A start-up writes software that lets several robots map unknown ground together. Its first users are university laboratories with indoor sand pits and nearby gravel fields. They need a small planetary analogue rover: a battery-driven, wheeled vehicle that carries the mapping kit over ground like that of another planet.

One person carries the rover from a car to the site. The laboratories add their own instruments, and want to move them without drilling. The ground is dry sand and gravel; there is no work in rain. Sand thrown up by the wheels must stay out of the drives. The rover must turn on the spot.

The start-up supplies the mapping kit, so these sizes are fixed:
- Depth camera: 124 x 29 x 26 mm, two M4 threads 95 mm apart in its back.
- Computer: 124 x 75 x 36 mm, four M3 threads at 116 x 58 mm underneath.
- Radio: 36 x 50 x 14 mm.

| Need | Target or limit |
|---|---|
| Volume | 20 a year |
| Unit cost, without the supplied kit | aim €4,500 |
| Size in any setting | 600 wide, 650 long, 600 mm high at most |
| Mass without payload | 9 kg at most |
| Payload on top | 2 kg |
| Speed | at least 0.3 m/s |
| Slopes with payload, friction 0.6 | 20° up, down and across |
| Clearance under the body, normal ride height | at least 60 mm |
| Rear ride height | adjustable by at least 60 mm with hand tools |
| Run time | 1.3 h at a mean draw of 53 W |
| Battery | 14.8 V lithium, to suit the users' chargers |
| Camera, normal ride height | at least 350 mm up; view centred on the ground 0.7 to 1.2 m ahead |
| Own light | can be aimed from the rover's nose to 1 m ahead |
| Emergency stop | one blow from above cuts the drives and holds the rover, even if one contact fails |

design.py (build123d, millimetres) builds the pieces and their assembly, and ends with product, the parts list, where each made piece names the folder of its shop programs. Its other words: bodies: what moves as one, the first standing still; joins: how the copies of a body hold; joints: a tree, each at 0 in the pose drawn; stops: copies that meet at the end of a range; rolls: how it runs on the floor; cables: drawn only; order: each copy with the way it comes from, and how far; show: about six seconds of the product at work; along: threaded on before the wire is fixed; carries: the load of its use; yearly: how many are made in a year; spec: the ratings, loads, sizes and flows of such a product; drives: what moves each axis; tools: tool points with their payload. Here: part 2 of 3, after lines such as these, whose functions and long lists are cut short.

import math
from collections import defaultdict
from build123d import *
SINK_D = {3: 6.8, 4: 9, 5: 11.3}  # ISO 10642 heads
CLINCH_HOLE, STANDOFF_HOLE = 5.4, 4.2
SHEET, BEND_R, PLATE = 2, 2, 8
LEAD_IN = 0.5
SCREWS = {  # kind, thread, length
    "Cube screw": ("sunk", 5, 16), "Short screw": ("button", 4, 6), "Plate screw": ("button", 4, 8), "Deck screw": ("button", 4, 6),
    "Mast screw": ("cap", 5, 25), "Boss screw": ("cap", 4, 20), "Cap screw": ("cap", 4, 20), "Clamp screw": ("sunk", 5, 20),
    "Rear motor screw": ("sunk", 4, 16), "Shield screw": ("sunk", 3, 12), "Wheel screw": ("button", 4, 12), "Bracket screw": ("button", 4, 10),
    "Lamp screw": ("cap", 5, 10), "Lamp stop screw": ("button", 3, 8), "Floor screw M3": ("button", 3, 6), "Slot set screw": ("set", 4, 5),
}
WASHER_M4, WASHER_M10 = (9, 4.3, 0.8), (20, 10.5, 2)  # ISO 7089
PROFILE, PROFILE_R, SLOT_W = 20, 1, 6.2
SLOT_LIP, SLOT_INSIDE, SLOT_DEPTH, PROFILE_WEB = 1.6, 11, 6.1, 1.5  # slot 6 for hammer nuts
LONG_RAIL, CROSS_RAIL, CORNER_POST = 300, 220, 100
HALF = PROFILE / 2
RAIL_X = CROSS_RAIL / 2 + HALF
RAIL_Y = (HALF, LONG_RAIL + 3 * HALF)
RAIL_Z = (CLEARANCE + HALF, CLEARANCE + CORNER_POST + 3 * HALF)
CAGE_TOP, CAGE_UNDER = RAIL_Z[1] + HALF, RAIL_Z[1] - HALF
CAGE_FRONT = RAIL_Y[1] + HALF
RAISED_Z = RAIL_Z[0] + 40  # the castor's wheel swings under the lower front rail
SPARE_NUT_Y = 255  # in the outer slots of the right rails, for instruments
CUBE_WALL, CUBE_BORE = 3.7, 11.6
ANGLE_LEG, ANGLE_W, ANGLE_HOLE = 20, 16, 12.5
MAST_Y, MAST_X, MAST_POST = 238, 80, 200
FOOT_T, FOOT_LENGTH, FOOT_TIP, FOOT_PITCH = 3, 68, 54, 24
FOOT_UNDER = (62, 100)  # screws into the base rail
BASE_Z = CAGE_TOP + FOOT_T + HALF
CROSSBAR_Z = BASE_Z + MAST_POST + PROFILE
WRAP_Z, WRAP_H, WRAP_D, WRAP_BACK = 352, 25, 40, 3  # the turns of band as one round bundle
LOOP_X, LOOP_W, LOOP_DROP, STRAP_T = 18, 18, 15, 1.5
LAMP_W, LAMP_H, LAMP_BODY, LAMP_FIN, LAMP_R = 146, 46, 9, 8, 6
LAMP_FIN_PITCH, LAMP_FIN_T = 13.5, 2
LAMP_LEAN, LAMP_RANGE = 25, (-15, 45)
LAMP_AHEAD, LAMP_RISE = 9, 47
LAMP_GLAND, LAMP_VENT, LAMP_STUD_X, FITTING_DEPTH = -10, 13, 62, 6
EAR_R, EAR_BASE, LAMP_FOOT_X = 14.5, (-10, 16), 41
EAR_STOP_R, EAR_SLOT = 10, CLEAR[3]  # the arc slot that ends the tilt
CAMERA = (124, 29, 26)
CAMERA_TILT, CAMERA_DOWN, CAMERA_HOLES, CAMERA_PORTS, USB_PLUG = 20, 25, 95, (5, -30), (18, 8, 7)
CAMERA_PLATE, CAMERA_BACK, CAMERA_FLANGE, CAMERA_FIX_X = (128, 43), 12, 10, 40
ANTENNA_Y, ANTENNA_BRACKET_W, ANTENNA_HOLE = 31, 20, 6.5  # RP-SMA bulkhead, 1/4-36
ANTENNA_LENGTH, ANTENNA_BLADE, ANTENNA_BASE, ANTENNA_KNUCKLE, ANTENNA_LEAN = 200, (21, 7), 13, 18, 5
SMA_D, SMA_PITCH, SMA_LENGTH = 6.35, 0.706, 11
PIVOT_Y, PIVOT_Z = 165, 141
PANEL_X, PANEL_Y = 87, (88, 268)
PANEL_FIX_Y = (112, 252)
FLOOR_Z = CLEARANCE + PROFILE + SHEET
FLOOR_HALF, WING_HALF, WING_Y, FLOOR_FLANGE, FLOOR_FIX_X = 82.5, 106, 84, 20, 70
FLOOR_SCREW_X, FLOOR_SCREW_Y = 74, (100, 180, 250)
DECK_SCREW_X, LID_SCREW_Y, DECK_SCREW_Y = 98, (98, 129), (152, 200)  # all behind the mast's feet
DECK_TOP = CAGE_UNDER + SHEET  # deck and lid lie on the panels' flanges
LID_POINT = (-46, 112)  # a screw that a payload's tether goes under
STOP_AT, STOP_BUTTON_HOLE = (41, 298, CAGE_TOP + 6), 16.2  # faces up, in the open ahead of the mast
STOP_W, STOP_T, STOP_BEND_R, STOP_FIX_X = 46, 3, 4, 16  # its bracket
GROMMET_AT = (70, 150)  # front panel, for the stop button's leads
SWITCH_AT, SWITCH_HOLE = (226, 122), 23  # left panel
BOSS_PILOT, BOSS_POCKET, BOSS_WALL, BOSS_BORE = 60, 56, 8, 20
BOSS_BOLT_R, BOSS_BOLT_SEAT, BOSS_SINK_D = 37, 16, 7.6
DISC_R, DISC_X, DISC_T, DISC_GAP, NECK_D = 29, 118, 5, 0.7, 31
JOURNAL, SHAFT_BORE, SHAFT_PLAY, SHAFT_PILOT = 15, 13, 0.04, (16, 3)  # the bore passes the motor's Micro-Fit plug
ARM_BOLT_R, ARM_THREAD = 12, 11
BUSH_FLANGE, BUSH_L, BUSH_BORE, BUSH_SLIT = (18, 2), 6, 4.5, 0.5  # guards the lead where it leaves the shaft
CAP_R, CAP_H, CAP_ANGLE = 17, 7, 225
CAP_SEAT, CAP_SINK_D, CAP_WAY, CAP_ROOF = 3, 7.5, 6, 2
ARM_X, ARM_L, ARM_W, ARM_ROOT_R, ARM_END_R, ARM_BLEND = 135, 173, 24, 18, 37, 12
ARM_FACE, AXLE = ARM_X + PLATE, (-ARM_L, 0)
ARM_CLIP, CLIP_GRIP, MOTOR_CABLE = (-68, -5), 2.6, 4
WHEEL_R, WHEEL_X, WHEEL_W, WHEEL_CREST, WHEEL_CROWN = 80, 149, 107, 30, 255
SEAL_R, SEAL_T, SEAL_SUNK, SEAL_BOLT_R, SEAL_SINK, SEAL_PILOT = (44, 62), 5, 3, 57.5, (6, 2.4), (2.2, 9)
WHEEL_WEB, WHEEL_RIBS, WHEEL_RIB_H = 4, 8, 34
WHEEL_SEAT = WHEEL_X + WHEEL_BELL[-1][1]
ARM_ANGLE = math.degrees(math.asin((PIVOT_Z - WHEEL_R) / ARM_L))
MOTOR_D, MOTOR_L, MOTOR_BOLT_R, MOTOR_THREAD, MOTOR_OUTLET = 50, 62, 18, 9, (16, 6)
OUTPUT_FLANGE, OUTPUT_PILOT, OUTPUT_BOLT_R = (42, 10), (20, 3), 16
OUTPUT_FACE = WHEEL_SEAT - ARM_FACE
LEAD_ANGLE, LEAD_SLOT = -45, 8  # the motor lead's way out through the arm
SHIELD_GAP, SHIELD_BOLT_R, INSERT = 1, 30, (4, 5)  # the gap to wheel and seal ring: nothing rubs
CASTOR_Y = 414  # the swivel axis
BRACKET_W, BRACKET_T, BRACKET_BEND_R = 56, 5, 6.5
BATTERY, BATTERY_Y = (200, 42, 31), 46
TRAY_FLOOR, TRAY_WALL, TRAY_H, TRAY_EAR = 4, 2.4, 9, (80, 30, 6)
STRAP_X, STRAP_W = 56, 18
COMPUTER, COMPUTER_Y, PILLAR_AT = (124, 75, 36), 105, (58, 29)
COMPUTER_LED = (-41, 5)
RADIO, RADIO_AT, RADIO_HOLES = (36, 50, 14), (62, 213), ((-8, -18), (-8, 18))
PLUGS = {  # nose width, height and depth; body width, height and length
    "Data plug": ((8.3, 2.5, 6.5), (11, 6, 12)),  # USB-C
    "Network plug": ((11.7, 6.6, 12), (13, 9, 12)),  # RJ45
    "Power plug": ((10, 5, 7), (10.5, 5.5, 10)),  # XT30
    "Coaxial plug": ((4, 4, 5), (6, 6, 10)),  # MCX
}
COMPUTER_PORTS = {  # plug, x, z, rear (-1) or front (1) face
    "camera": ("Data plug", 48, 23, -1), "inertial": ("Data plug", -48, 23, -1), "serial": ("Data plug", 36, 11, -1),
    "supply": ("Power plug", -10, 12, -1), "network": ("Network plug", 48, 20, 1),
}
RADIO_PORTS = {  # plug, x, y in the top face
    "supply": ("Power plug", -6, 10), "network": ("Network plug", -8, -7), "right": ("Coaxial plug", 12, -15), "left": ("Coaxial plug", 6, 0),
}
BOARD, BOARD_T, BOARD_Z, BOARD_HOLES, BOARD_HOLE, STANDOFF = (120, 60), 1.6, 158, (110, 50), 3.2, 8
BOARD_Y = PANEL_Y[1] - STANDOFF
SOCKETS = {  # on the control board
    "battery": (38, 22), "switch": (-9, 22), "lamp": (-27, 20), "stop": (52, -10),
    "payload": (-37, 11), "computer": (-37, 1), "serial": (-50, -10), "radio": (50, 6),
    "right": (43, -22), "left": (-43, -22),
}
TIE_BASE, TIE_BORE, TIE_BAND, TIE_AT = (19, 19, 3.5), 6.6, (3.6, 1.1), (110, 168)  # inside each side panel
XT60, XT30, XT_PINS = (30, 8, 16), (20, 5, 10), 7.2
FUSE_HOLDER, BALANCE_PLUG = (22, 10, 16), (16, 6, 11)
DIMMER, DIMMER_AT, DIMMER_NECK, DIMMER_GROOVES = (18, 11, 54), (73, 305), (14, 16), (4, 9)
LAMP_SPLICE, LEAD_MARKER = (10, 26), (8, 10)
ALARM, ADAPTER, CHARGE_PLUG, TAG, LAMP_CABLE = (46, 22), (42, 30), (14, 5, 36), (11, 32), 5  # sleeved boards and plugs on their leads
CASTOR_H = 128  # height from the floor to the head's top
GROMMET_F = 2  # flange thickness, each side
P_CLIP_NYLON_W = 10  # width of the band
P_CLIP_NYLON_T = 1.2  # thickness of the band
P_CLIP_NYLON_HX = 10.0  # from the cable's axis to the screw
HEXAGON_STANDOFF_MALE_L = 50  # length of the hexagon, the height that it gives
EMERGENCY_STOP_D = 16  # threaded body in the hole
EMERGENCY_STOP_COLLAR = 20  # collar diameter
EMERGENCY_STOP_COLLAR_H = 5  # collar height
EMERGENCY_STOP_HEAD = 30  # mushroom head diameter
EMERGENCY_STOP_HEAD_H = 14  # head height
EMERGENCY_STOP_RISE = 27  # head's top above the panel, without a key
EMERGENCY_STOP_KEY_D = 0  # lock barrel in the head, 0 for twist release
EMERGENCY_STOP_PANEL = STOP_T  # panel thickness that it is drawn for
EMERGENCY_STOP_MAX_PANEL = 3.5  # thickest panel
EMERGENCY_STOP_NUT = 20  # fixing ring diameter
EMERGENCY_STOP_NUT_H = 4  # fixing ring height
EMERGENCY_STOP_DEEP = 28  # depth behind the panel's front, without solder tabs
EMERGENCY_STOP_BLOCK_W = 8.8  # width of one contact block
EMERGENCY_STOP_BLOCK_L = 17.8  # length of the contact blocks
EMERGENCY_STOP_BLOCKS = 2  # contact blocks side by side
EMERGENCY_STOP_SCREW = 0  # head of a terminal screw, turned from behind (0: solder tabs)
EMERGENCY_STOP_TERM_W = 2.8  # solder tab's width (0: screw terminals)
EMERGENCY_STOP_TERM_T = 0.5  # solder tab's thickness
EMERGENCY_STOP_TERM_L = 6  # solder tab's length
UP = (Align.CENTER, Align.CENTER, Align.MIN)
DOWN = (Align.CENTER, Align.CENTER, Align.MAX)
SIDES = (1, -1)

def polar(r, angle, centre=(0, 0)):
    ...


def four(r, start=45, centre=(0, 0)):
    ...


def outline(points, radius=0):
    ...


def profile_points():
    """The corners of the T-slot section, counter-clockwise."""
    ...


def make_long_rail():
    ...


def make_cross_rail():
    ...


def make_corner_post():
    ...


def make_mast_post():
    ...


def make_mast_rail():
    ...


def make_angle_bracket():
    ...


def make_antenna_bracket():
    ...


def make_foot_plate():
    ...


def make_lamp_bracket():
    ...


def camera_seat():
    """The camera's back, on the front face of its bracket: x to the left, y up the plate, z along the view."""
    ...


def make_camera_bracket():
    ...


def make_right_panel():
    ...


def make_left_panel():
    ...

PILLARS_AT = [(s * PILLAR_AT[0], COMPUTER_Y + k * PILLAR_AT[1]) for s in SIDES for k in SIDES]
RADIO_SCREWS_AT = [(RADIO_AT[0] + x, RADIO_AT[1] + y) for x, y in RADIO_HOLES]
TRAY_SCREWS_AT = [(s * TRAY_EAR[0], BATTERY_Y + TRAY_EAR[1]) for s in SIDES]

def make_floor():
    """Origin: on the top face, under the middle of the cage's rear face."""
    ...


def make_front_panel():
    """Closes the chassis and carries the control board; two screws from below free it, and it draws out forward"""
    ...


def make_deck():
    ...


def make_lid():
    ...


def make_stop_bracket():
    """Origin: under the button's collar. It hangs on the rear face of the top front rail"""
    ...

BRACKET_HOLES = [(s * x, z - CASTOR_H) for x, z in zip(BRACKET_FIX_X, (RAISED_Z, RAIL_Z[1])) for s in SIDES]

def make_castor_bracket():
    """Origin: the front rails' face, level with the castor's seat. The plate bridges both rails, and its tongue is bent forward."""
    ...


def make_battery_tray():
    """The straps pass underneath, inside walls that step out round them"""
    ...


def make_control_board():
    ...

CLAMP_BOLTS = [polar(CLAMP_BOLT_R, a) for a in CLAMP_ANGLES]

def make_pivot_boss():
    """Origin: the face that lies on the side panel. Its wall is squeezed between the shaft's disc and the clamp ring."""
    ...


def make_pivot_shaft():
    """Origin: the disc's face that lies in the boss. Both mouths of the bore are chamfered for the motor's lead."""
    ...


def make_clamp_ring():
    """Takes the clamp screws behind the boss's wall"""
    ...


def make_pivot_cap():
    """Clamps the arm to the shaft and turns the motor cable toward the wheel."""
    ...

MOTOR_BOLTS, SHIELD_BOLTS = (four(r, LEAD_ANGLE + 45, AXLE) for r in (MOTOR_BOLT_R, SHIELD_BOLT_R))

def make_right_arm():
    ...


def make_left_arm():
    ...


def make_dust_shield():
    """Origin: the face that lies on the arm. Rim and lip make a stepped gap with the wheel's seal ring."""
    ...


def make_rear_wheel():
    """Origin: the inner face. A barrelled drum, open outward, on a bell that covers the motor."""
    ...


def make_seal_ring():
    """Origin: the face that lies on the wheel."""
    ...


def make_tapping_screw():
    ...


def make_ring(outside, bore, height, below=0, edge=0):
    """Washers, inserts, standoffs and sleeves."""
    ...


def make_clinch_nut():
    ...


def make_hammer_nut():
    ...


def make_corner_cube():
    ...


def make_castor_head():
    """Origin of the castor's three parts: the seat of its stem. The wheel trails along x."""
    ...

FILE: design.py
def make_emergency_stop_head():
    with BuildPart() as head:
        with Locations((0, 0, EMERGENCY_STOP_RISE - EMERGENCY_STOP_HEAD_H / 2)):
            Cylinder(EMERGENCY_STOP_HEAD / 2, EMERGENCY_STOP_HEAD_H)
        fillet(head.edges().group_by(Axis.Z)[-1], 0.5 * EMERGENCY_STOP_HEAD_H)
        fillet(head.edges().group_by(Axis.Z)[0], 1.5)
        with Locations((0, 0, EMERGENCY_STOP_COLLAR_H - 0.8)):
            Cylinder(0.41 * EMERGENCY_STOP_D, EMERGENCY_STOP_RISE - EMERGENCY_STOP_COLLAR_H - 2, align=(Align.CENTER, Align.CENTER, Align.MIN))
        if EMERGENCY_STOP_KEY_D:
            with Locations((0, 0, EMERGENCY_STOP_RISE - 1)):
                Cylinder(EMERGENCY_STOP_KEY_D / 2, 5, align=(Align.CENTER, Align.CENTER, Align.MIN))
            with Locations((0, 0, EMERGENCY_STOP_RISE + 4)):
                Box(2, 0.55 * EMERGENCY_STOP_KEY_D, 6, mode=Mode.SUBTRACT)  # keyway
        else:
            with BuildSketch(Plane.XY.offset(EMERGENCY_STOP_RISE)):  # arrows that show the way to turn
                for a in (0, 120, 240):
                    SlotArc(CenterArc((0, 0), 0.19 * EMERGENCY_STOP_HEAD, a, 60), 0.035 * EMERGENCY_STOP_HEAD)
                    with Locations(Location((0.19 * EMERGENCY_STOP_HEAD * math.cos(math.radians(a)), 0.19 * EMERGENCY_STOP_HEAD * math.sin(math.radians(a)), 0), (0, 0, a + 30))):
                        RegularPolygon(0.07 * EMERGENCY_STOP_HEAD, 3)
            extrude(amount=-0.7, mode=Mode.SUBTRACT)
    return head.part


def make_emergency_stop_nut():
    with BuildPart() as nut:
        with Locations((0, 0, -EMERGENCY_STOP_PANEL - EMERGENCY_STOP_NUT_H / 2)):
            Cylinder(EMERGENCY_STOP_NUT / 2, EMERGENCY_STOP_NUT_H)
            with PolarLocations(EMERGENCY_STOP_NUT / 2, 12):
                Cylinder(0.05 * EMERGENCY_STOP_NUT, EMERGENCY_STOP_NUT_H, mode=Mode.SUBTRACT)
            Cylinder(EMERGENCY_STOP_D / 2, EMERGENCY_STOP_NUT_H, mode=Mode.SUBTRACT)
    return nut.part


def make_emergency_stop_contacts():
    top = -EMERGENCY_STOP_MAX_PANEL - EMERGENCY_STOP_NUT_H - 2
    with BuildPart() as contacts:
        with Locations((0, 0, top - 3)):
            Box(EMERGENCY_STOP_COLLAR, EMERGENCY_STOP_COLLAR, 6)  # coupling on the body's end
        fillet(contacts.edges().filter_by(Axis.Z), 2)
        with Locations((0, 0, (top - 6 - EMERGENCY_STOP_DEEP) / 2)):
            with GridLocations(EMERGENCY_STOP_BLOCK_W, 0, EMERGENCY_STOP_BLOCKS, 1):
                Box(EMERGENCY_STOP_BLOCK_W - 0.3, EMERGENCY_STOP_BLOCK_L, EMERGENCY_STOP_DEEP + top - 6)
        if EMERGENCY_STOP_SCREW:
            with GridLocations(EMERGENCY_STOP_BLOCK_W, EMERGENCY_STOP_BLOCK_L, EMERGENCY_STOP_BLOCKS, 2):
                with Locations((0, 0, 8 - EMERGENCY_STOP_DEEP)):
                    Box(4.5, 12, 4.5, mode=Mode.SUBTRACT)  # the wire goes in at the block's end
            with GridLocations(EMERGENCY_STOP_BLOCK_W, EMERGENCY_STOP_BLOCK_L - 10, EMERGENCY_STOP_BLOCKS, 2):
                with Locations((0, 0, -EMERGENCY_STOP_DEEP)):
                    Cylinder(EMERGENCY_STOP_SCREW / 2 + 0.5, 6, mode=Mode.SUBTRACT)
                with Locations((0, 0, 2.2 - EMERGENCY_STOP_DEEP)):
                    Cylinder(EMERGENCY_STOP_SCREW / 2, 2.4)  # terminal screw, sunk
                with Locations((0, 0, 1 - EMERGENCY_STOP_DEEP)):
                    Box(EMERGENCY_STOP_SCREW, 1, 1.6, mode=Mode.SUBTRACT)
        else:
            with Locations((0, 0, -EMERGENCY_STOP_DEEP - EMERGENCY_STOP_TERM_L / 2)):
                with GridLocations(EMERGENCY_STOP_BLOCK_W, EMERGENCY_STOP_BLOCK_L - 1.6 * EMERGENCY_STOP_TERM_W, EMERGENCY_STOP_BLOCKS, 2):
                    Box(EMERGENCY_STOP_TERM_W, EMERGENCY_STOP_TERM_T, EMERGENCY_STOP_TERM_L)
    return contacts.part


# ================================================================ bought: motors and electrics
def make_rear_motor():
    """Origin: the back, which is screwed to the arm. Brake, encoder, driver, gears and sealed output bearings lie inside"""
    with BuildPart() as motor:
        Cylinder(MOTOR_D / 2, MOTOR_L, align=UP)
        Cylinder(MOTOR_OUTLET[0] / 2, MOTOR_OUTLET[1], align=DOWN)  # the lead leaves this pilot along x
        rims = motor.edges().filter_by(GeomType.CIRCLE).group_by(Axis.Z)
        chamfer(rims[0] + rims[-1], LEAD_IN)
        with Locations((0, 0, MOTOR_L)):
            Hole(OUTPUT_FLANGE[0] / 2 + 0.03, MOTOR_L - OUTPUT_FACE + OUTPUT_FLANGE[1] + 0.1)
        with Locations(*four(MOTOR_BOLT_R)):
            Cylinder(4 / 2, MOTOR_THREAD, align=UP, mode=Mode.SUBTRACT)
    return motor.part


def make_rear_motor_shaft():
    """Origin: the flange's face, which carries the wheel."""
    with BuildPart() as shaft:
        Cylinder(OUTPUT_FLANGE[0] / 2, OUTPUT_FLANGE[1], align=DOWN)
        Cylinder(OUTPUT_PILOT[0] / 2, OUTPUT_PILOT[1], align=UP)
        chamfer(shaft.edges().group_by(Axis.Z)[-1], LEAD_IN)
        with Locations(*four(OUTPUT_BOLT_R)):
            Hole(4 / 2, MOTOR_THREAD)
    return shaft.part


LAMP_BACK = (LAMP_BODY + LAMP_FIN) / 2 + 2
LAMP_FACE = LAMP_BACK - LAMP_FIN - LAMP_BODY
LAMP_FITTINGS = [((0, LAMP_VENT, LAMP_BACK - 3), 5), *[((s * LAMP_STUD_X, 0, LAMP_BACK), 4) for s in SIDES]]


def make_lamp_housing():
    """Origin: the tilt axis; the beam leaves along -z."""
    base, block = LAMP_BACK - LAMP_FIN, 4 * LAMP_FIN_PITCH
    with BuildPart() as lamp:
        with BuildSketch(Plane.XY.offset(LAMP_FACE)):
            RectangleRounded(LAMP_W, LAMP_H, LAMP_R)
        extrude(amount=LAMP_BODY + LAMP_FIN)
        fillet(lamp.edges().group_by(Axis.Z)[-1], 1.5)
        with BuildSketch(Plane.XY.offset(base)):
            with Locations(*[(s * (k + 0.5) * LAMP_FIN_PITCH, 0) for s in SIDES for k in (1, 2)]):
                Rectangle(LAMP_FIN_PITCH - LAMP_FIN_T, LAMP_H)
            with Locations(*[(s * 3.5 * LAMP_FIN_PITCH, k * 16) for s in SIDES for k in SIDES]):
                Rectangle(LAMP_FIN_PITCH - LAMP_FIN_T, 16)
            with Locations(*[(s * LAMP_STUD_X, k * 16) for s in SIDES for k in SIDES]):
                Circle(3)
        extrude(amount=LAMP_FIN, mode=Mode.SUBTRACT)
        with BuildSketch(Plane.XY.offset(LAMP_BACK)):
            Rectangle(2 * LAMP_FIN_PITCH - LAMP_FIN_T, LAMP_H)
            with Locations((0, LAMP_GLAND)):
                RegularPolygon(6, 6, mode=Mode.SUBTRACT)
        extrude(amount=-3, mode=Mode.SUBTRACT)
        with Locations((0, 0, LAMP_FACE)):
            Box(LAMP_W - 16, LAMP_H - 12, 2, align=UP, mode=Mode.SUBTRACT)
        with Locations((0, 0, LAMP_FACE + 2)):
            with GridLocations(21, 0, 6, 1):
                Cone(10, 3, 6, align=UP, mode=Mode.SUBTRACT)  # reflector cups
        for s in SIDES:
            with Locations(Plane((s * LAMP_W / 2, 0, 0), z_dir=(s, 0, 0))):
                Hole(5 / 2, 9)
            with Locations(Plane((s * LAMP_W / 2, -EAR_STOP_R, 0), z_dir=(s, 0, 0))):
                Hole(3 / 2, 7)
        for point, d in LAMP_FITTINGS:
            with Locations(point):
                Hole(d / 2, FITTING_DEPTH)
    return lamp.part


def make_lamp_lens():
    with BuildPart() as lens:
        with Locations((0, 0, LAMP_FACE)):
            Box(LAMP_W - 16, LAMP_H - 12, 2, align=UP)
    return lens.part


def make_button(d, height, shank):
    """A round fitting that is screwed into a bought housing: breather, stud or pilot lamp."""
    with BuildPart() as button:
        Cylinder(d / 2, height, align=UP)
        fillet(button.edges().group_by(Axis.Z)[-1], 0.4 * min(height, d))
        Cylinder(shank / 2, FITTING_DEPTH - 1, align=DOWN)
    return button.part


def make_camera():
    with BuildPart() as camera:
        with BuildSketch():
            SlotOverall(*CAMERA[:2])
        extrude(amount=CAMERA[2])
        with BuildSketch(Plane.XY.offset(CAMERA[2])):
            SlotOverall(CAMERA[0] - 4, CAMERA[1] - 4)
        extrude(amount=-1, mode=Mode.SUBTRACT)
        with GridLocations(CAMERA_HOLES, 0, 2, 1):
            Cylinder(4 / 2, 5, align=UP, mode=Mode.SUBTRACT)
        with BuildSketch():
            with Locations(*[(-x, 0) for x in CAMERA_PORTS]):
                SlotOverall(8.28, 2.48)  # USB-C
        extrude(amount=6.5, mode=Mode.SUBTRACT)
    return camera.part


def make_camera_glass():
    with BuildPart() as glass:
        with BuildSketch(Plane.XY.offset(CAMERA[2])):
            SlotOverall(CAMERA[0] - 4, CAMERA[1] - 4)
        extrude(amount=-1)
        with Locations(*[(x, 0, CAMERA[2]) for x in (-CAMERA_HOLES / 2, -11, 18, CAMERA_HOLES / 2)]):
            Hole(5, 0.5)  # two stereo eyes, colour eye and projector
    return glass.part


def make_usb_plug():
    """Right-angle USB-C plug; the lead leaves along x."""
    with BuildPart() as plug:
        with BuildSketch():
            SlotOverall(8.3, 2.5)
        extrude(amount=6.5)
        with BuildSketch():
            SlotOverall(11, 6)
        extrude(amount=-SHEET - 1)
        with Locations((USB_PLUG[0] / 2 - 6, 0, -SHEET - 1)):
            Box(*USB_PLUG, align=DOWN)
        fillet(plug.edges().group_by(Axis.Z)[0], 2)
    return plug.part


def make_bulkhead():
    with BuildPart() as socket:
        with BuildSketch():
            RegularPolygon(4, 6, major_radius=False)
        extrude(amount=-2.5)
        Cylinder(2, 10, align=DOWN)
        Cylinder(SMA_D / 2, SMA_LENGTH, align=UP)
    return socket.part


ANTENNA_SOCKET = 6.5


def make_antenna():
    width, thick = ANTENNA_BLADE
    blade = Plane((0, 0, ANTENNA_KNUCKLE), x_dir=(1, 0, 0), z_dir=(0, *polar(1, 90 - ANTENNA_LEAN)))
    with BuildPart() as antenna:
        Cylinder(ANTENNA_BASE / 2, ANTENNA_KNUCKLE + 3, align=UP)
        Cylinder(ANTENNA_BASE / 2 + 1, 5, align=UP)
        with BuildSketch(blade):
            RectangleRounded(width, thick, 2.5)
        extrude(amount=ANTENNA_LENGTH - ANTENNA_KNUCKLE)
        with Locations(blade):
            Cone(ANTENNA_BASE / 2 - 0.5, thick / 2 - 0.5, 80, align=UP)  # the stem runs out into the blade
        Cylinder(SMA_D / 2, ANTENNA_SOCKET, align=UP, mode=Mode.SUBTRACT)
    return antenna.part


def make_block(length, width, height, radius=1):
    """A plain bought housing that stands on z = 0: battery, plug or fuse holder."""
    with BuildPart() as block:
        Box(length, width, height, align=UP)
        fillet(block.edges(), radius)
    return block.part


def make_dimmer():
    length, width, height = DIMMER
    with BuildPart() as dimmer:
        add(make_block(length, width, height - DIMMER_NECK[1]))
        add(make_block(DIMMER_NECK[0], width, height))
        with Locations(*[(0, -width / 2, z) for z in DIMMER_GROOVES]):
            Box(length, 1.2, 1.2, mode=Mode.SUBTRACT)  # seams of the end cap
    return dimmer.part


def make_fuse_holder():
    with BuildPart() as holder:
        add(make_block(*FUSE_HOLDER))
        with BuildSketch(Plane.XY.offset(FUSE_HOLDER[2] / 2)):
            RectangleRounded(FUSE_HOLDER[0] + 1, FUSE_HOLDER[1] + 1, 1.5)
        extrude(amount=1.5)  # the rim of its cap
    return holder.part


def make_plug_pair(length, width, height):
    """A mated pair of keyed power plugs, about its middle."""
    with BuildPart() as pair:
        Box(length, width, height)
        chamfer(pair.edges().filter_by(Axis.X).group_by(Axis.Z)[-1], width / 4)
        with GridLocations(length / 10, width, 7, 2):
            Box(length / 25, 0.8, height / 2, mode=Mode.SUBTRACT)  # finger grips
    return pair.part


def make_module(length, width):
    """A small board in heat-shrink sleeve, with a plug at one end, about its middle."""
    with BuildPart() as module:
        Box(length, width, 2.5)
        fillet(module.edges().filter_by(Axis.Z), 2)
        with Locations((0.38 * length, 0, 1)):
            Box(0.24 * length, 0.6 * width, 5)
        with Locations((-0.1 * length, 0, 1.5)):
            Box(0.4 * length, 0.5 * width, 3)
    return module.part


def make_plug(kind):
    """The moulded end of a lead. Origin: its shoulder; the lead leaves along z."""
    nose, body = PLUGS[kind]
    with BuildPart() as plug:
        for (width, height, length), way in ((nose, -1), (body, 1)):
            with BuildSketch():
                add(plug_section(width, height))
            extrude(amount=way * length)
        chamfer(plug.edges().group_by(Axis.Z)[-1], 0.8)
    return plug.part


def plug_section(width, height, grip=0):
    with BuildSketch() as section:
        if width == height:
            Circle((width - grip) / 2)
        else:
            RectangleRounded(width - grip, height - grip, 1)
    return section.sketch


def computer_port(name):
    kind, x, z, face = COMPUTER_PORTS[name]
    return kind, Plane((x, face * COMPUTER[1] / 2, z), x_dir=(1, 0, 0), z_dir=(0, face, 0))


def radio_port(name):
    kind, x, y = RADIO_PORTS[name]
    return kind, Plane((x, y, RADIO[2]))


def socket_room(kind, mouth):
    width, height, depth = PLUGS[kind][0]
    with BuildPart() as room:
        with BuildSketch(mouth):
            add(plug_section(width, height, grip=0.02))
        extrude(amount=-depth)
    return room.part


def make_computer():
    length, width, height = COMPUTER
    with BuildPart() as computer:
        with BuildSketch():
            RectangleRounded(length, width, 4)
        extrude(amount=height)
        with Locations((0, 0, height)):
            with GridLocations(7, 0, 15, 1):
                Box(4, width, 12, mode=Mode.SUBTRACT)  # cooling fins
        with GridLocations(2 * PILLAR_AT[0], 2 * PILLAR_AT[1], 2, 2):
            Cylinder(3 / 2, 7, align=UP, mode=Mode.SUBTRACT)
        with Locations(Plane((COMPUTER_LED[0], -width / 2, COMPUTER_LED[1]), z_dir=(0, -1, 0))):
            Hole(5 / 2, FITTING_DEPTH)
        add([socket_room(*computer_port(name)) for name in COMPUTER_PORTS], mode=Mode.SUBTRACT)
    return computer.part


def make_radio():
    with BuildPart() as radio:
        add(make_block(*RADIO))
        with Locations(*RADIO_HOLES):
            Cylinder(3 / 2, 7, align=UP, mode=Mode.SUBTRACT)
        add([socket_room(*radio_port(name)) for name in RADIO_PORTS], mode=Mode.SUBTRACT)
    return radio.part


def make_main_switch():
    r = SWITCH_HOLE / 2 - 0.15
    with BuildPart() as switch:
        Cylinder(13, 2.2, align=UP)
        fillet(switch.edges().group_by(Axis.Z)[-1], 1.1)
        Cylinder(r, 17, align=DOWN)
        with BuildSketch(Plane.XZ):
            for s in SIDES:
                add(outline([(s * (r - 1), -SHEET), (s * (r + 0.65), -SHEET), (s * (r - 0.3), -16), (s * (r - 1), -16)]))
        extrude(amount=2.5, both=True)  # sprung wings
        with BuildSketch(Plane.XY.offset(1.5).rotated((10, 0, 0))):
            Circle(9.5)
        extrude(amount=2, both=True)
        with Locations((0, 0, -17)):
            with GridLocations(0, 7, 1, 2):
                Box(6.3, 0.8, 8, align=DOWN)
    return switch.part


def make_strap(width, height, across):
    """A closed hook-and-loop band about x, round a section of this size that stands on z = 0."""
    with BuildPart() as strap:
        with BuildSketch(Plane.YZ):
            with Locations((0, height / 2)):
                RectangleRounded(width + 2 * STRAP_T, height + 2 * STRAP_T, STRAP_T)
                Rectangle(width, height, mode=Mode.SUBTRACT)
        extrude(amount=across / 2, both=True)
    return strap.part


def make_loop():
    """A slack hook-and-loop band that hangs round a rail, which runs along x."""
    inside = 2 * max(math.hypot(*p) for p in profile_points())
    with BuildPart() as loop:
        with BuildSketch(Plane.YZ):
            with Locations((0, -LOOP_DROP / 2)):
                SlotCenterToCenter(LOOP_DROP, inside + 2 * STRAP_T, rotation=90)
                SlotCenterToCenter(LOOP_DROP, inside, rotation=90, mode=Mode.SUBTRACT)
        extrude(amount=LOOP_W / 2, both=True)
    return loop.part


def make_wrap():
    """Turns of hook-and-loop band round a post and the cable behind it."""
    with BuildPart() as wrap:
        with Locations((0, -WRAP_BACK, 0)):
            Cylinder(WRAP_D / 2, WRAP_H)
        fillet(wrap.edges().filter_by(GeomType.CIRCLE), 4)
        Box(PROFILE, PROFILE, WRAP_H, mode=Mode.SUBTRACT)
        with Locations((0, -HALF - 4)):
            Box(14, 11, WRAP_H, mode=Mode.SUBTRACT)
    return wrap.part


def make_cable_tie():
    """A self-adhesive base, and its tie drawn round two leads that run along x."""
    with BuildPart() as tie:
        Box(*TIE_BASE, align=UP)
        fillet(tie.edges().filter_by(Axis.Z), 2)
        with BuildSketch(Plane.YZ):
            with Locations((0, TIE_BASE[2] + TIE_BORE / 2 + LEAD_IN)):
                Circle(TIE_BORE / 2 + TIE_BAND[1])
                Circle(TIE_BORE / 2, mode=Mode.SUBTRACT)
        extrude(amount=TIE_BAND[0] / 2, both=True)
    return tie.part


def make_tag():
    """A tape flag round the lamp lead, which runs along z."""
    with BuildPart() as tag:
        with BuildSketch():
            Circle(LAMP_CABLE / 2 + 1.5)
            Rectangle(TAG[1], 1, align=(Align.MIN, Align.CENTER))
            Circle(LAMP_CABLE / 2, mode=Mode.SUBTRACT)
        extrude(amount=TAG[0] / 2, both=True)
    return tag.part


# ================================================================ where each copy stands
PLACES, WHERE = defaultdict(list), {}
X, Y, Z = Vector(1, 0, 0), Vector(0, 1, 0), Vector(0, 0, 1)


def copies(piece, *places):
    """Adds copies of a piece, and gives their names."""
    names = [f"{piece}-{len(PLACES[piece]) + k + 1}" for k in range(len(places))]
    PLACES[piece] += places
    WHERE.update(zip(names, places))
    return names


def at(point, z=Z, x=None):
    return Plane(point, x_dir=x, z_dir=z).location if x is not None else Plane(point, z_dir=z).location


def across(angle):
    """A way in the plane of the arms, turned up from u."""
    return Vector(0, *polar(1, ARM_ANGLE + angle))


def spot(s, x, uv=(0, 0)):
    return Vector(s * x, PIVOT_Y, PIVOT_Z) + across(0) * uv[0] + across(90) * uv[1]


def axial(s, x, uv=(0, 0), turn=0, way=1):
    """On an arm: z outward (inward with way = -1), x turned up from u."""
    return at(spot(s, x, uv), X * s * way, across(turn))


def slot_fixings(seats, thick=SHEET, screw="Plate screw"):
    """A hammer nut and its screw for each (point on the profile's face, face normal, way of the slot); on thin sheet, a washer too."""
    washer = WASHER_M4[2] if thick == SHEET else 0
    nuts = copies("Hammer nut", *[at(Vector(p) - n * SLOT_LIP, n, along) for p, n, along in seats])
    washers = copies("Washer M4", *[at(Vector(p) + n * thick, n) for p, n, _ in seats if washer])
    return nuts, washers + copies(screw, *[at(Vector(p) + n * (thick + washer), n) for p, n, _ in seats])


# cage
long_rails = [copies("Long rail", *[at((s * RAIL_X, PROFILE, z), Y, X) for s in SIDES]) for z in RAIL_Z]
rear_rails = copies("Cross rail", *[at((-CROSS_RAIL / 2, RAIL_Y[0], z), X, Z) for z in RAIL_Z])
raised_rail, front_rail = copies("Cross rail", *[at((-CROSS_RAIL / 2, RAIL_Y[1], z), X, Z) for z in (RAISED_Z, RAIL_Z[1])])
corner_posts = copies("Corner post", *[at((s * RAIL_X, y, RAIL_Z[0] + HALF), Z, X) for s in SIDES for y in RAIL_Y])
cubes, cube_screws = [[], []], defaultdict(list)
for level, sz in enumerate((-1, 1)):
    for end, sy in enumerate((-1, 1)):
        for sx in SIDES:
            middle = Vector(sx * RAIL_X, RAIL_Y[end], RAIL_Z[level])
            cubes[level] += copies("Corner cube", at(middle, Z * sz, X * sx if sx * sz == sy else Y * sy))
            for member, way in (("cross", X * sx), ("long", Y * sy), ("post", Z * sz)):
                if (member, level, end) != ("cross", 0, 1):
                    cube_screws[member, level, end] += copies("Cube screw", at(middle + way * (CUBE_WALL - HALF), way))

raised_seats = [Vector(s * CROSS_RAIL / 2, RAIL_Y[1], RAISED_Z + HALF) for s in SIDES]
raised_angles = copies("Angle bracket", *[at(p, Z, X * -s) for s, p in zip(SIDES, raised_seats)])
raised_down = slot_fixings([(p - X * s * ANGLE_HOLE, Z, X) for s, p in zip(SIDES, raised_seats)])
raised_across = slot_fixings([(p + Z * ANGLE_HOLE, X * -s, Z) for s, p in zip(SIDES, raised_seats)])
spare_nuts = copies("Hammer nut", *[at((RAIL_X + HALF - SLOT_LIP, SPARE_NUT_Y, z), X, Y) for z in RAIL_Z])
spare_screws = copies("Slot set screw", *[at((RAIL_X + HALF - SLOT_DEPTH + SCREWS["Slot set screw"][2], SPARE_NUT_Y, z), X) for z in RAIL_Z])

# chassis
panels = [*copies("Right panel", Pos(spot(1, PANEL_X))), *copies("Left panel", Pos(spot(-1, PANEL_X)))]
panel_clinches = [
    copies("Clinch nut", *[axial(s, PANEL_X - SHEET, p, way=-1) for p in four(BOSS_BOLT_R)],
           *[at((s * DECK_SCREW_X, y, CAGE_UNDER - SHEET), -Z) for y in LID_SCREW_Y + DECK_SCREW_Y],
           *[at((s * FLOOR_SCREW_X, y, FLOOR_Z - 2 * SHEET), -Z) for y in FLOOR_SCREW_Y[:2]])
    for s in SIDES
]
panel_fix = slot_fixings([((s * RAIL_X, y, CAGE_UNDER), -Z, Y) for s in SIDES for y in PANEL_FIX_Y])
(floor,) = copies("Floor", Pos(0, 0, FLOOR_Z))
floor_fix = slot_fixings([((s * FLOOR_FIX_X, PROFILE, RAIL_Z[0]), Y, X) for s in SIDES])
floor_screws = copies("Short screw", *[Pos(s * FLOOR_SCREW_X, y, FLOOR_Z) for s in SIDES for y in FLOOR_SCREW_Y[:2]])
floor_clinches = copies("Clinch nut", *[at((*p, FLOOR_Z - SHEET), -Z) for p in TRAY_SCREWS_AT])
(front_panel,) = copies("Front panel", Pos(0, PANEL_Y[1], FLOOR_Z))
front_clinches = copies("Clinch nut", *[Pos(s * FLOOR_SCREW_X, FLOOR_SCREW_Y[2], FLOOR_Z + SHEET) for s in SIDES])
front_screws = copies("Plate screw", *[at((s * FLOOR_SCREW_X, FLOOR_SCREW_Y[2], FLOOR_Z - 2 * SHEET), -Z) for s in SIDES])
(deck,), (lid,) = copies("Deck", Pos(0, 0, CAGE_UNDER)), copies("Lid", Pos(0, 0, CAGE_UNDER))
deck_screws = copies("Deck screw", *[Pos(s * DECK_SCREW_X, y, DECK_TOP) for s in SIDES for y in LID_SCREW_Y + DECK_SCREW_Y])
(grommet,) = copies("Grommet", at((GROMMET_AT[0], PANEL_Y[1], GROMMET_AT[1]), Y))
lid_point = copies("Clinch nut", at((*LID_POINT, CAGE_UNDER), -Z)) + copies("Short screw", Pos(*LID_POINT, DECK_TOP))

# castor
(castor_bracket,) = copies("Castor bracket", Pos(0, CAGE_FRONT, CASTOR_H))
castor_fix = slot_fixings([((x, CAGE_FRONT, CASTOR_H + z), Y, X) for x, z in BRACKET_HOLES], BRACKET_T, "Bracket screw")
castor_at = at((0, CASTOR_Y, CASTOR_H), Z, -Y)
castor = [copies(f"Castor {part}", castor_at)[0] for part in ("head", "fork", "wheel")]
castor_fork, castor_wheel = castor[1:]
castor_nut = copies("Washer M10", castor_at * Pos(0, 0, BRACKET_T)) + copies("Castor nut", castor_at * Pos(0, 0, BRACKET_T + WASHER_M10[2]))

CLIP_CABLE = polar(P_CLIP_NYLON_HX, -90, ARM_CLIP)


class Side:
    """The copies of one arm, with its pivot, drive and wheel."""

    def __init__(self, s, name):
        self.s, self.name = s, name
        # pivot
        (self.boss,) = copies("Pivot boss", axial(s, PANEL_X))
        self.boss_screws = copies("Boss screw", *[axial(s, PANEL_X + BOSS_BOLT_SEAT, p) for p in four(BOSS_BOLT_R)])
        (self.shaft,) = copies("Pivot shaft", axial(s, DISC_X))
        (self.ring,) = copies("Clamp ring", axial(s, DISC_X - BOSS_WALL, way=-1))
        self.clamp_screws = copies("Clamp screw", *[axial(s, DISC_X + DISC_T - (SINK_D[5] / 2 - 1.12 * 5), p) for p in CLAMP_BOLTS])
        (self.bush,) = copies("Cable bush", axial(s, DISC_X - JOURNAL, way=-1))
        # arm and drive
        (self.arm,) = copies(f"{name.title()} arm", axial(s, ARM_X, way=s))
        (self.cap,) = copies("Pivot cap", axial(s, ARM_FACE, turn=CAP_ANGLE))
        self.cap_screws = copies("Cap screw", *[axial(s, ARM_FACE + CAP_SEAT, p) for p in four(ARM_BOLT_R, 0)])
        self.clip = copies("Cable clip", axial(s, ARM_FACE, CLIP_CABLE, 90)) + copies("Plate screw", axial(s, ARM_FACE + CLIP_GRIP, ARM_CLIP))
        (self.motor,), (self.shield,) = (copies(n, axial(s, ARM_FACE, AXLE, LEAD_ANGLE)) for n in ("Rear motor", "Dust shield"))
        self.motor_screws = copies("Rear motor screw", *[axial(s, ARM_X, p, way=-1) for p in MOTOR_BOLTS])
        self.inserts = copies("Insert", *[axial(s, ARM_FACE, p, way=-1) for p in SHIELD_BOLTS])
        self.shield_screws = copies("Shield screw", *[axial(s, ARM_X, p, way=-1) for p in SHIELD_BOLTS])
        # wheel
        turn, seal_x, web = -ARM_ANGLE, WHEEL_X + SEAL_SUNK, WHEEL_SEAT + WHEEL_WEB
        (self.output,) = copies("Rear motor shaft", axial(s, WHEEL_SEAT, AXLE, turn))
        (self.wheel,) = copies("Rear wheel", axial(s, WHEEL_X, AXLE, turn))
        (self.seal,) = copies("Seal ring", axial(s, seal_x, AXLE, turn, -1))
        self.seal_screws = copies("Seal screw", *[axial(s, seal_x - SEAL_T + SEAL_SINK[1], p, way=-1) for p in four(SEAL_BOLT_R, turn, AXLE)])
        bolts = four(OUTPUT_BOLT_R, turn + 45, AXLE)
        self.wheel_fix = copies("Washer M4", *[axial(s, web, p) for p in bolts]) + copies("Wheel screw", *[axial(s, web + WASHER_M4[2], p) for p in bolts])


right, left = sides = Side(1, "right"), Side(-1, "left")

# mast
base_rail, crossbar = copies("Mast rail", at((-CROSS_RAIL / 2, MAST_Y, BASE_Z), X, -Z), at((-CROSS_RAIL / 2, MAST_Y, CROSSBAR_Z), X, Z))
mast_posts = copies("Mast post", *[at((s * MAST_X, MAST_Y, BASE_Z + HALF), Z, X) for s in SIDES])
mast_screws = copies("Mast screw", *[at((s * MAST_X, MAST_Y, z + k * (HALF - SLOT_DEPTH)), Z * k) for z, k in ((BASE_Z, -1), (CROSSBAR_Z, 1)) for s in SIDES])
feet = copies("Foot plate", *[at((s * RAIL_X, MAST_Y, CAGE_TOP), Z, X * s) for s in SIDES])
foot_under = slot_fixings([((s * x, MAST_Y, BASE_Z - HALF), -Z, X) for s in SIDES for x in FOOT_UNDER], FOOT_T)
foot_fix = slot_fixings([((s * RAIL_X, MAST_Y + k * FOOT_PITCH, CAGE_TOP), Z, Y) for s in SIDES for k in (-1, 0, 1)], FOOT_T)
post_seats = [(Vector(s * MAST_X + k * HALF, MAST_Y, BASE_Z + HALF), X * k) for s in SIDES for k in SIDES]
post_angles = copies("Angle bracket", *[at(p, Z, way) for p, way in post_seats])
post_down = slot_fixings([(p + way * ANGLE_HOLE, Z, X) for p, way in post_seats])
post_across = slot_fixings([(p + Z * ANGLE_HOLE, way, Z) for p, way in post_seats])
wraps = copies("Cable wrap", *[Pos(s * MAST_X, MAST_Y, WRAP_Z) for s in SIDES])
(cable_loop,) = copies("Cable loop", Pos(LOOP_X, MAST_Y, BASE_Z))

# camera
under_crossbar = Pos(0, MAST_Y, CROSSBAR_Z - HALF)
camera_at = under_crossbar * camera_seat().location
(camera_bracket,) = copies("Camera bracket", under_crossbar)
camera_fix = slot_fixings([((s * CAMERA_FIX_X, MAST_Y, CROSSBAR_Z - HALF), -Z, X) for s in SIDES])
camera = copies("Camera", camera_at) + copies("Camera glass", camera_at)
camera_screws = copies("Short screw", *[camera_at * at((s * CAMERA_HOLES / 2, 0, -SHEET), -Z) for s in SIDES])
usb_plugs = copies("USB plug", *[camera_at * Pos(-x, 0, 0) for x in CAMERA_PORTS])

# lamp
LAMP_AXIS = Vector(0, MAST_Y + LAMP_AHEAD, CROSSBAR_Z + HALF + LAMP_RISE)
lamp_at = Pos(LAMP_AXIS) * Rot(LAMP_LEAN, 0, 0)
(lamp_bracket,) = copies("Lamp bracket", Pos(0, MAST_Y, CROSSBAR_Z + HALF))
lamp_fix = slot_fixings([((s * LAMP_FOOT_X, MAST_Y, CROSSBAR_Z + HALF), Z, X) for s in SIDES])
lamp = copies("Lamp", lamp_at) + copies("Lamp lens", lamp_at) + copies("Lamp breather", lamp_at * Pos(LAMP_FITTINGS[0][0]))
lamp += copies("Lamp stud", *[lamp_at * Pos(point) for point, _ in LAMP_FITTINGS[1:]])
ear = LAMP_W / 2 + SHEET
lamp_washers = copies("Wave washer", *[lamp_at * at((s * ear, 0, 0), X * s) for s in SIDES])
lamp_screws = copies("Lamp screw", *[lamp_at * at((s * (ear + 0.5), 0, 0), X * s) for s in SIDES])
lamp_stops = copies("Lamp stop screw", *[lamp_at * at((s * ear, -EAR_STOP_R, 0), X * s) for s in SIDES])

# antennas
ANTENNA_X, ANTENNA_Z = CROSS_RAIL / 2 - ANGLE_HOLE, RAIL_Z[1] + ANGLE_HOLE
antenna_brackets = copies("Antenna bracket", *[at((s * CROSS_RAIL / 2, ANTENNA_Y, ANTENNA_Z), -Z, X * -s) for s in SIDES])
antenna_fix = slot_fixings([((s * CROSS_RAIL / 2, ANTENNA_Y, RAIL_Z[1]), X * -s, Y) for s in SIDES])
bulkheads = copies("Bulkhead", *[Pos(s * ANTENNA_X, ANTENNA_Y, ANTENNA_Z - SHEET) for s in SIDES])
bulkhead_nuts = copies("Bulkhead nut", *[Pos(s * ANTENNA_X, ANTENNA_Y, ANTENNA_Z) for s in SIDES])
antennas = copies("Antenna", *[Pos(s * ANTENNA_X, ANTENNA_Y, ANTENNA_Z - SHEET + SMA_LENGTH - ANTENNA_SOCKET) for s in SIDES])

# electrics
(tray,) = copies("Battery tray", Pos(0, BATTERY_Y, FLOOR_Z))
tray_screws = copies("Plate screw", *[Pos(*p, FLOOR_Z + TRAY_FLOOR) for p in TRAY_SCREWS_AT])
(battery,) = copies("Battery", Pos(0, BATTERY_Y, FLOOR_Z + TRAY_FLOOR))
straps = copies("Battery strap", *[Pos(s * STRAP_X, BATTERY_Y, FLOOR_Z + TRAY_FLOOR / 2) for s in SIDES])
COMPUTER_REAR, COMPUTER_Z = COMPUTER_Y - COMPUTER[1] / 2, FLOOR_Z + HEXAGON_STANDOFF_MALE_L
computer = copies("Computer", Pos(0, COMPUTER_Y, COMPUTER_Z)) + copies("Computer pilot lamp", at((COMPUTER_LED[0], COMPUTER_REAR, COMPUTER_Z + COMPUTER_LED[1]), -Y))
pillars = copies("Pillar", *[at((*p, COMPUTER_Z), -Z) for p in PILLARS_AT])
pillar_screws = copies("Floor screw M3", *[at((*p, FLOOR_Z - SHEET), -Z) for p in PILLARS_AT])
(radio,) = copies("Radio", Pos(*RADIO_AT, FLOOR_Z))
computer_plugs, radio_plugs = (
    {name: copies(port(name)[0], WHERE[host] * port(name)[1].location)[0] for name in ports}
    for host, ports, port in ((computer[0], COMPUTER_PORTS, computer_port), (radio, RADIO_PORTS, radio_port))
)
radio_screws = copies("Floor screw M3", *[at((*p, FLOOR_Z - SHEET), -Z) for p in RADIO_SCREWS_AT])
board_at = at((0, BOARD_Y, BOARD_Z), -Y, X)
(board,) = copies("Control board", board_at)
board_holes = [(s * BOARD_HOLES[0] / 2, k * BOARD_HOLES[1] / 2) for s in SIDES for k in SIDES]
standoffs = copies("Standoff", *[board_at * Pos(*p, -STANDOFF) for p in board_holes])
board_screws = copies("Floor screw M3", *[board_at * Pos(*p, BOARD_T) for p in board_holes])
stop_at = Pos(STOP_AT)
(stop_bracket,) = copies("Stop bracket", stop_at)
stop_fix = slot_fixings([((STOP_AT[0] + s * STOP_FIX_X, RAIL_Y[1] - HALF, RAIL_Z[1]), -Y, X) for s in SIDES], STOP_T)
stop_button = copies("Stop button", stop_at) + copies("Stop button head", stop_at)
stop_nut = copies("Stop button nut", stop_at) + copies("Stop button contacts", stop_at)
(main_switch,) = copies("Main switch", at((-PANEL_X, *SWITCH_AT), -X, Y))
(dimmer,) = copies("Lamp dimmer", Pos(DIMMER_AT[0], MAST_Y - HALF - DIMMER[1] / 2, DIMMER_AT[1] - DIMMER[2] / 2))

# ================================================================ harness
ties = copies("Cable tie", *[at((s * (PANEL_X - SHEET), *TIE_AT), X * -s, Y) for s in SIDES])
# plugs and small boards that hang on their leads in the rear bay
battery_plug_at, computer_plug_at = Pos(29, 13, 114), Pos(-52, 36, 146)
fuse_at, balance_at = Pos(60, 13, 114), Pos(-12, 19, 112)

payload_plug_at, payload_joint_at = Pos(-32, 76, DECK_TOP + XT30[1] / 2) * Rot(0, 0, 55) * Rot(90, 0, 0), Pos(-66, 52, 160)
alarm_at, adapter_at = at((-42, -5, 102), (0, -1, 0.5), (0.9, 0.2, 0.4)), at((0, 24, 146), (0, -0.6, 0.8), X)
charge_plug_at = at((46, RAIL_Y[0], CAGE_UNDER - CHARGE_PLUG[1] / 2), -X, Y)  # strapped under the upper rear rail, away from stones
tag_at = at((73, 205, 425), (0.6, 0.3, -0.75), (-0.6, -0.5, -0.68))
splice_at, marker_at = tag_at * Pos(0, 0, -TAG[0] / 2 - 1 - LAMP_SPLICE[1]), at((49, 54, 204), (0, -1, -0.35))
deck_plug = copies("XT30 pair", payload_plug_at)
tapes = copies("Lamp lead tag", tag_at) + copies("Lamp lead sleeve", splice_at) + copies("Camera lead marker", marker_at)
bay_plugs = copies("Balance plug", balance_at) + copies("XT30 pair", payload_joint_at) + copies("XT60 pair", computer_plug_at, battery_plug_at)
(charge_plug,) = copies("Charging plug", charge_plug_at)
(plug_strap,) = copies("Plug strap", Pos(charge_plug_at.position.X - CHARGE_PLUG[2] / 2, RAIL_Y[0], CAGE_UNDER - CHARGE_PLUG[1]))
bay_plugs += copies("Serial adapter", adapter_at) + copies("Cell alarm", alarm_at) + [charge_plug] + copies("Pack fuse", fuse_at)


def cable(d, finish, *route):
    """Each stop of the route is a point, or (point, way); a body's name holds for the stops after it."""
    stops, body = [], "frame"
    for stop in route:
        if isinstance(stop, str):
            body = stop
        else:
            point, way = stop if isinstance(stop, tuple) and len(stop) == 2 else (stop, None)
            stops.append((body, Vector(point), way))
    through = []
    for k, (body, point, way) in enumerate(stops):
        if way is None:
            way = (stops[k + 1][1] - point).normalized() + (point - stops[k - 1][1]).normalized()
        through.append([body, list(point), list(Vector(way).normalized())])
    return {"d": d, "finish": finish, "through": through}


def on(place, point, way):
    """A stop given in a copy's own coordinates."""
    return (place * Pos(point)).position, (place * Pos(way)).position - place.position


def socket(name, way, shift=0):
    """Where a lead enters its keyed socket on the control board; the crimped housing on the lead's end is left out"""
    return on(board_at, (SOCKETS[name][0] + shift, SOCKETS[name][1], BOARD_T + 10), Z * way)


def tail(plug, way):
    """Where a lead leaves (1) or enters (-1) its plug."""
    return on(WHERE[plug], (0, 0, PLUGS[plug.rsplit("-")[0]][1][2]), Z * way)


def tied(s, level, way):
    """Where a lead passes through the tie on a side panel, above (1) or below (-1) the other one."""
    return (s * (PANEL_X - SHEET - TIE_BASE[2] - LEAD_IN - TIE_BORE / 2), TIE_AT[0], TIE_AT[1] + level * TIE_BORE / 4), Y * way


def motor_cable(side):
    """It goes through arm and shaft with its plug on, before the cap is fitted."""
    s, bend, offset = side.s, 3 * MOTOR_CABLE, 2
    in_arm, in_clip = ARM_FACE - MOTOR_OUTLET[1] / 2, ARM_FACE + P_CLIP_NYLON_T + MOTOR_CABLE / 2
    in_cap, in_bore = ARM_FACE + CAP_H - CAP_ROOF - MOTOR_CABLE / 2 - 0.3, polar(-offset, CAP_ANGLE)
    return cable(
        MOTOR_CABLE, "black rubber", f"{side.name} arm",
        *[(spot(s, in_arm, polar(r, LEAD_ANGLE, AXLE)), across(LEAD_ANGLE)) for r in (MOTOR_OUTLET[0] / 2, ARM_END_R)],
        (spot(s, in_arm + 1, (-115, -31)), across(20)),
        *[(spot(s, in_clip, polar(k * P_CLIP_NYLON_W / 2, 0, CLIP_CABLE)), across(0)) for k in (-1, 1)], (spot(s, in_cap, (-36, -21)), across(-5)),
        *[(spot(s, in_cap, polar(r, CAP_ANGLE)), -across(CAP_ANGLE)) for r in (CAP_R, bend - offset)],
        (spot(s, in_cap - bend, in_bore), X * -s), *[(spot(s, DISC_X - JOURNAL + k), X * -s) for k in (BUSH_L, -BUSH_FLANGE[1])],
        "frame", (spot(s, 75), X * -s), (s * 46, PIVOT_Y + 26, PIVOT_Z - 2), socket(side.name, -1),
    )


def battery_leads():
    dz = XT_PINS / 2
    pins = lambda end, pole: on(battery_plug_at, (end * XT60[0] / 2, 0, pole * dz), X)
    fused = lambda end: on(fuse_at, (end * FUSE_HOLDER[0] / 2, 0, dz), X)
    onward = lambda p: [(88, 28, 152 + p * dz), (79, 62, 169 + p * dz), tied(1, p, 1), (73, 175, 177 + p * dz), (48 - 1.5 * p * dz, 215, 180), socket("battery", -1, -p * dz)]
    return [
        *[cable(3.2, finish, ((2, BATTERY_Y - BATTERY[1] / 2, 114 + p * dz), -Y), pins(-1, p)) for p, finish in ((1, "red rubber"), (-1, "black rubber"))],
        cable(3.2, "red rubber", pins(1, 1), fused(-1)), cable(3.2, "red rubber", fused(1), (85, 14, 132), *onward(1)),
        cable(3.2, "black rubber", pins(1, -1), ((74, 13, 114 - dz), X), (91, 17, 128), *onward(-1)),
    ]


def switch_lead(pole):
    dz = pole * XT_PINS / 2
    return cable(3.2, "red rubber", socket("switch", 1, -dz), (-11 - dz, 230 + dz, 168), (-20 - dz / 2, 226 + dz, 147 + dz / 2), (-42, 226, 127 + dz),
                 ((25 - PANEL_X, SWITCH_AT[0], SWITCH_AT[1] + dz), -X))


def stop_lead(block, pole):
    """Two leads for each of the button's two contacts."""
    tab = (block * EMERGENCY_STOP_BLOCK_W / 2, pole * (EMERGENCY_STOP_BLOCK_L / 2 - 0.8 * EMERGENCY_STOP_TERM_W), -EMERGENCY_STOP_DEEP - EMERGENCY_STOP_TERM_L)
    through = [((GROMMET_AT[0] + block, y, GROMMET_AT[1] - pole), -Y) for y in (PANEL_Y[1] + 2 * GROMMET_F, BOARD_Y - 18)]
    turn = (((GROMMET_AT[0] + SOCKETS["stop"][0]) / 2, BOARD_Y - 27 - pole, GROMMET_AT[1] - 1 - block), -X)
    return cable(1.6, "black rubber", on(stop_at, tab, -Z), *through, turn, socket("stop", -1, pole - 2 * block))


POST_BACK = MAST_Y - HALF - 3
DIMMER_Y = MAST_Y - HALF - DIMMER[1] / 2
usb_lead = lambda k: on(WHERE[usb_plugs[k]], (USB_PLUG[0] - 6, 0, -SHEET - 1 - USB_PLUG[2] / 2), X)

# Rails: BAT 14.8 V (13 to 16.8), 10.5 A at most, from the pack through the XT60 pair, the 20 A pack fuse, the 15 A fuse F1 and the 16 A main switch;
#   MOT 14.8 V, 6.6 A, from BAT through the transistor Q3, which raises it in 7 ms (2 A), and the 16 A relay K1; 3.3 V, 0.1 A, from BAT through U1.
#   Each thin lead that takes BAT or MOT off the board has a resettable fuse of its own, numbered as its socket.
# Each of the two motors: driver, encoder and brake built in, 3.3 A peak; MOT, ground and CAN in one four-core cable from J3 or J6.
#   Its driver lifts the brake; whenever MOT is off, the brake's spring closes it.
# Stop button (J7): one closed contact lies in K1's coil, the other in Q3's gate, and either alone cuts MOT; so do Q1 and Q4, which the
#   controller's watchdog releases. The controller reads the button and MOT, tries each channel at the start, and drives again only on a command.
# Lamp: BAT, 1.2 A, switched by Q2 (J8), through the dimmer. Computer: BAT, 1.2 A (J9). Radio: BAT, 0.3 A (J10). Payload: BAT, 1 A (J11).
# Camera and its inertial unit: one USB lead each to the computer. Controller: J12 (3.3 V logic) to the serial adapter and the computer.
# Radio: Ethernet to the computer, a coaxial lead to each antenna. The pack's cell taps go to the alarm and the charging plug.
CABLES = [
    motor_cable(right), motor_cable(left), *battery_leads(), switch_lead(1), switch_lead(-1),
    *[stop_lead(block, pole) for block in SIDES for pole in SIDES],
    # lamp
    cable(LAMP_CABLE, "black rubber", "lamp", on(lamp_at, (0, LAMP_GLAND, LAMP_BACK), Z), on(lamp_at, (5, LAMP_GLAND - 17, LAMP_BACK + 17), (0.3, -1, 0)),
          "frame", (19, 196, 496), (37, 192, 470), on(splice_at, (0, 0, 0), Z), on(tag_at, (0, 0, TAG[0] / 2), Z), (83, 219, 393),
          ((MAST_X - 2, POST_BACK, WRAP_Z + WRAP_H / 2), -Z), ((MAST_X - 2, DIMMER_Y, DIMMER_AT[1] + DIMMER[2] / 2), -Z)),
    cable(4, "black rubber", ((DIMMER_AT[0], DIMMER_Y, DIMMER_AT[1] - DIMMER[2] / 2), -Z), (62, 221, 248), (36, 219, 231), (0, 216, 224),
          (-21, 223, 212), ((SOCKETS["lamp"][0], 242, 207), (0, 1, -0.2)), on(board_at, (SOCKETS["lamp"][0], BOARD[1] / 2, BOARD_T + 3.5), -Y)),
    # camera
    cable(4, "black rubber", usb_lead(0), (-26, 199, 406), (-46, 192, 382), (-60, 184, 341), (-39, 176, 294), (2, 160, 250), (30, 132, 215), (47, 84, 209),
          *[on(marker_at, (0, 0, z), Z) for z in (0, LEAD_MARKER[1])], (49, 33, 184), tail(computer_plugs["camera"], -1)),
    cable(3.5, "black rubber", usb_lead(1), (-64, 207, 408), (-77, 218, 386), ((-MAST_X + 2, POST_BACK, WRAP_Z + WRAP_H / 2), -Z), ((-MAST_X + 3, POST_BACK, WRAP_Z - WRAP_H / 2), -Z),
          (-84, 219, 270), (-100, 198, 226), (-113, 130, 219), (-115, 92, 228), (-88, 52, 226), (-76, 34, 200), (-59, 34, 178), tail(computer_plugs["inertial"], -1)),
    # computer, payload and serial line
    cable(3.5, "black rubber", socket("computer", 1), (-41, 212, 157), (-64, 185, 157), (-73, 148, 161), tied(-1, -1, -1), (-79, 76, 156), (-88, 52, 148), on(computer_plug_at, (-XT60[0] / 2, 0, 0), X)),
    cable(3.5, "black rubber", on(computer_plug_at, (XT60[0] / 2, 0, 0), X), (-19, 41, 152), tail(computer_plugs["supply"], -1)),
    cable(3, "red rubber", socket("payload", 1), (-41, 212, 170), (-68, 182, 169), (-76, 145, 170), tied(-1, 1, -1), (-79, 84, 167), (-88, 62, 162), on(payload_joint_at, (-XT30[0] / 2, 0, 0), X)),
    cable(3, "red rubber", on(payload_joint_at, (XT30[0] / 2, 0, 0), X), (-42, 46, 172), (-46, 44, 194), on(payload_plug_at, (-XT30[0] / 2, 0, 0), X)),
    cable(2.5, "grey rubber", socket("serial", 1), (-54, 205, 148), (-67, 165, 152), (-69, 110, 142), (-62, 58, 137), (-36, 24, 138), on(adapter_at, (-ADAPTER[0] / 2, 0, 0), X)),
    cable(3, "black rubber", on(adapter_at, (ADAPTER[0] / 2, 0, 1), X), (34, 34, 152), tail(computer_plugs["serial"], -1)),
    # radio
    cable(3, "black rubber", socket("radio", 1), (53, 229, 155), tail(radio_plugs["supply"], -1)),
    cable(4, "blue rubber", tail(radio_plugs["network"], 1), (52, 198, 154), (50, 174, 167), tail(computer_plugs["network"], -1)),
    cable(2, "black rubber", tail(radio_plugs["right"], 1), (78, 186, 152), (77, 140, 155), (79, 84, 156), (96, 44, 174), ((ANTENNA_X, ANTENNA_Y, ANTENNA_Z - SHEET - 10), Z)),
    cable(2, "black rubber", tail(radio_plugs["left"], 1), (60, 208, 162), (20, 202, 178), (-30, 180, 186), (-70, 150, 186), (-76, 80, 182), (-94, 40, 182), ((-ANTENNA_X, ANTENNA_Y, ANTENNA_Z - SHEET - 10), Z)),
    # cell taps
    cable(2.5, "white rubber", ((balance_at.position.X, BATTERY_Y - BATTERY[1] / 2, 118), -Y), on(balance_at, (0, BALANCE_PLUG[1] / 2, 6), -Y)),
    *[cable(1.6, finish, on(balance_at, (k - 2, -BALANCE_PLUG[1] / 2, 3), -Y), on(alarm_at, (ALARM[0] / 2, k, 1), -X)) for k, finish in ((2, "red rubber"), (-2, "white rubber"))],
    cable(2.5, "red rubber", on(balance_at, (5, -BALANCE_PLUG[1] / 2, 5), -Y), ((-7, 1, 133), Z), ((-7, 5, 170), Z), on(charge_plug_at, (0, 0, CHARGE_PLUG[2]), -Z)),
]


if __name__ == "__main__":
    placed = lambda piece, shape: [place * shape for place in PLACES[piece]]
    assembly = Compound(children=[
        *placed("Long rail", make_long_rail()),  # Long rail
        *placed("Cross rail", make_cross_rail()),  # Cross rail
        *placed("Corner post", make_corner_post()),  # Corner post
        *placed("Mast rail", make_mast_rail()),  # Mast rail
        *placed("Mast post", make_mast_post()),  # Mast post
        *placed("Foot plate", make_foot_plate()),  # Foot plate
        *placed("Angle bracket", make_angle_bracket()),  # Angle bracket
        *placed("Antenna bracket", make_antenna_bracket()),  # Antenna bracket
        *placed("Lamp bracket", make_lamp_bracket()),  # Lamp bracket
        *placed("Camera bracket", make_camera_bracket()),  # Camera bracket
        *placed("Right panel", make_right_panel()),  # Right panel
        *placed("Left panel", make_left_panel()),  # Left panel
        *placed("Floor", make_floor()),  # Floor
        *placed("Front panel", make_front_panel()),  # Front panel
        *placed("Deck", make_deck()),  # Deck
        *placed("Lid", make_lid()),  # Lid
        *placed("Battery tray", make_battery_tray()),  # Battery tray
        *placed("Control board", make_control_board()),  # Control board
        *placed("Pivot boss", make_pivot_boss()),  # Pivot boss
        *placed("Pivot shaft", make_pivot_shaft()),  # Pivot shaft
        *placed("Clamp ring", make_clamp_ring()),  # Clamp ring
        *placed("Pivot cap", make_pivot_cap()),  # Pivot cap
        *placed("Right arm", make_right_arm()),  # Right arm
        *placed("Left arm", make_left_arm()),  # Left arm
        *placed("Castor bracket", make_castor_bracket()),  # Castor bracket
        *placed("Stop bracket", make_stop_bracket()),  # Stop bracket
        *placed("Dust shield", make_dust_shield()),  # Dust shield
        *placed("Rear wheel", make_rear_wheel()),  # Rear wheel
        *placed("Seal ring", make_seal_ring()),  # Seal ring
        *placed("Corner cube", make_corner_cube()),  # Corner cube
        *placed("Hammer nut", make_hammer_nut()),  # Hammer nut
        *placed("Clinch nut", make_clinch_nut()),  # Clinch nut
        *placed("Seal screw", make_tapping_screw()),  # Seal screw
        *placed("Washer M4", make_ring(*WASHER_M4)),  # Washer M4
        *placed("Washer M10", make_ring(*WASHER_M10)),  # Washer M10
        *placed("Wave washer", make_ring(10, 5.3, 0.5)),  # Wave washer
        *placed("Insert", make_ring(INSERT[0], 3, INSERT[1], INSERT[1])),  # Insert
        *placed("Standoff", make_ring(STANDOFF_HOLE, 3, STANDOFF)),  # Standoff
        *placed("Castor head", make_castor_head()),  # Castor head
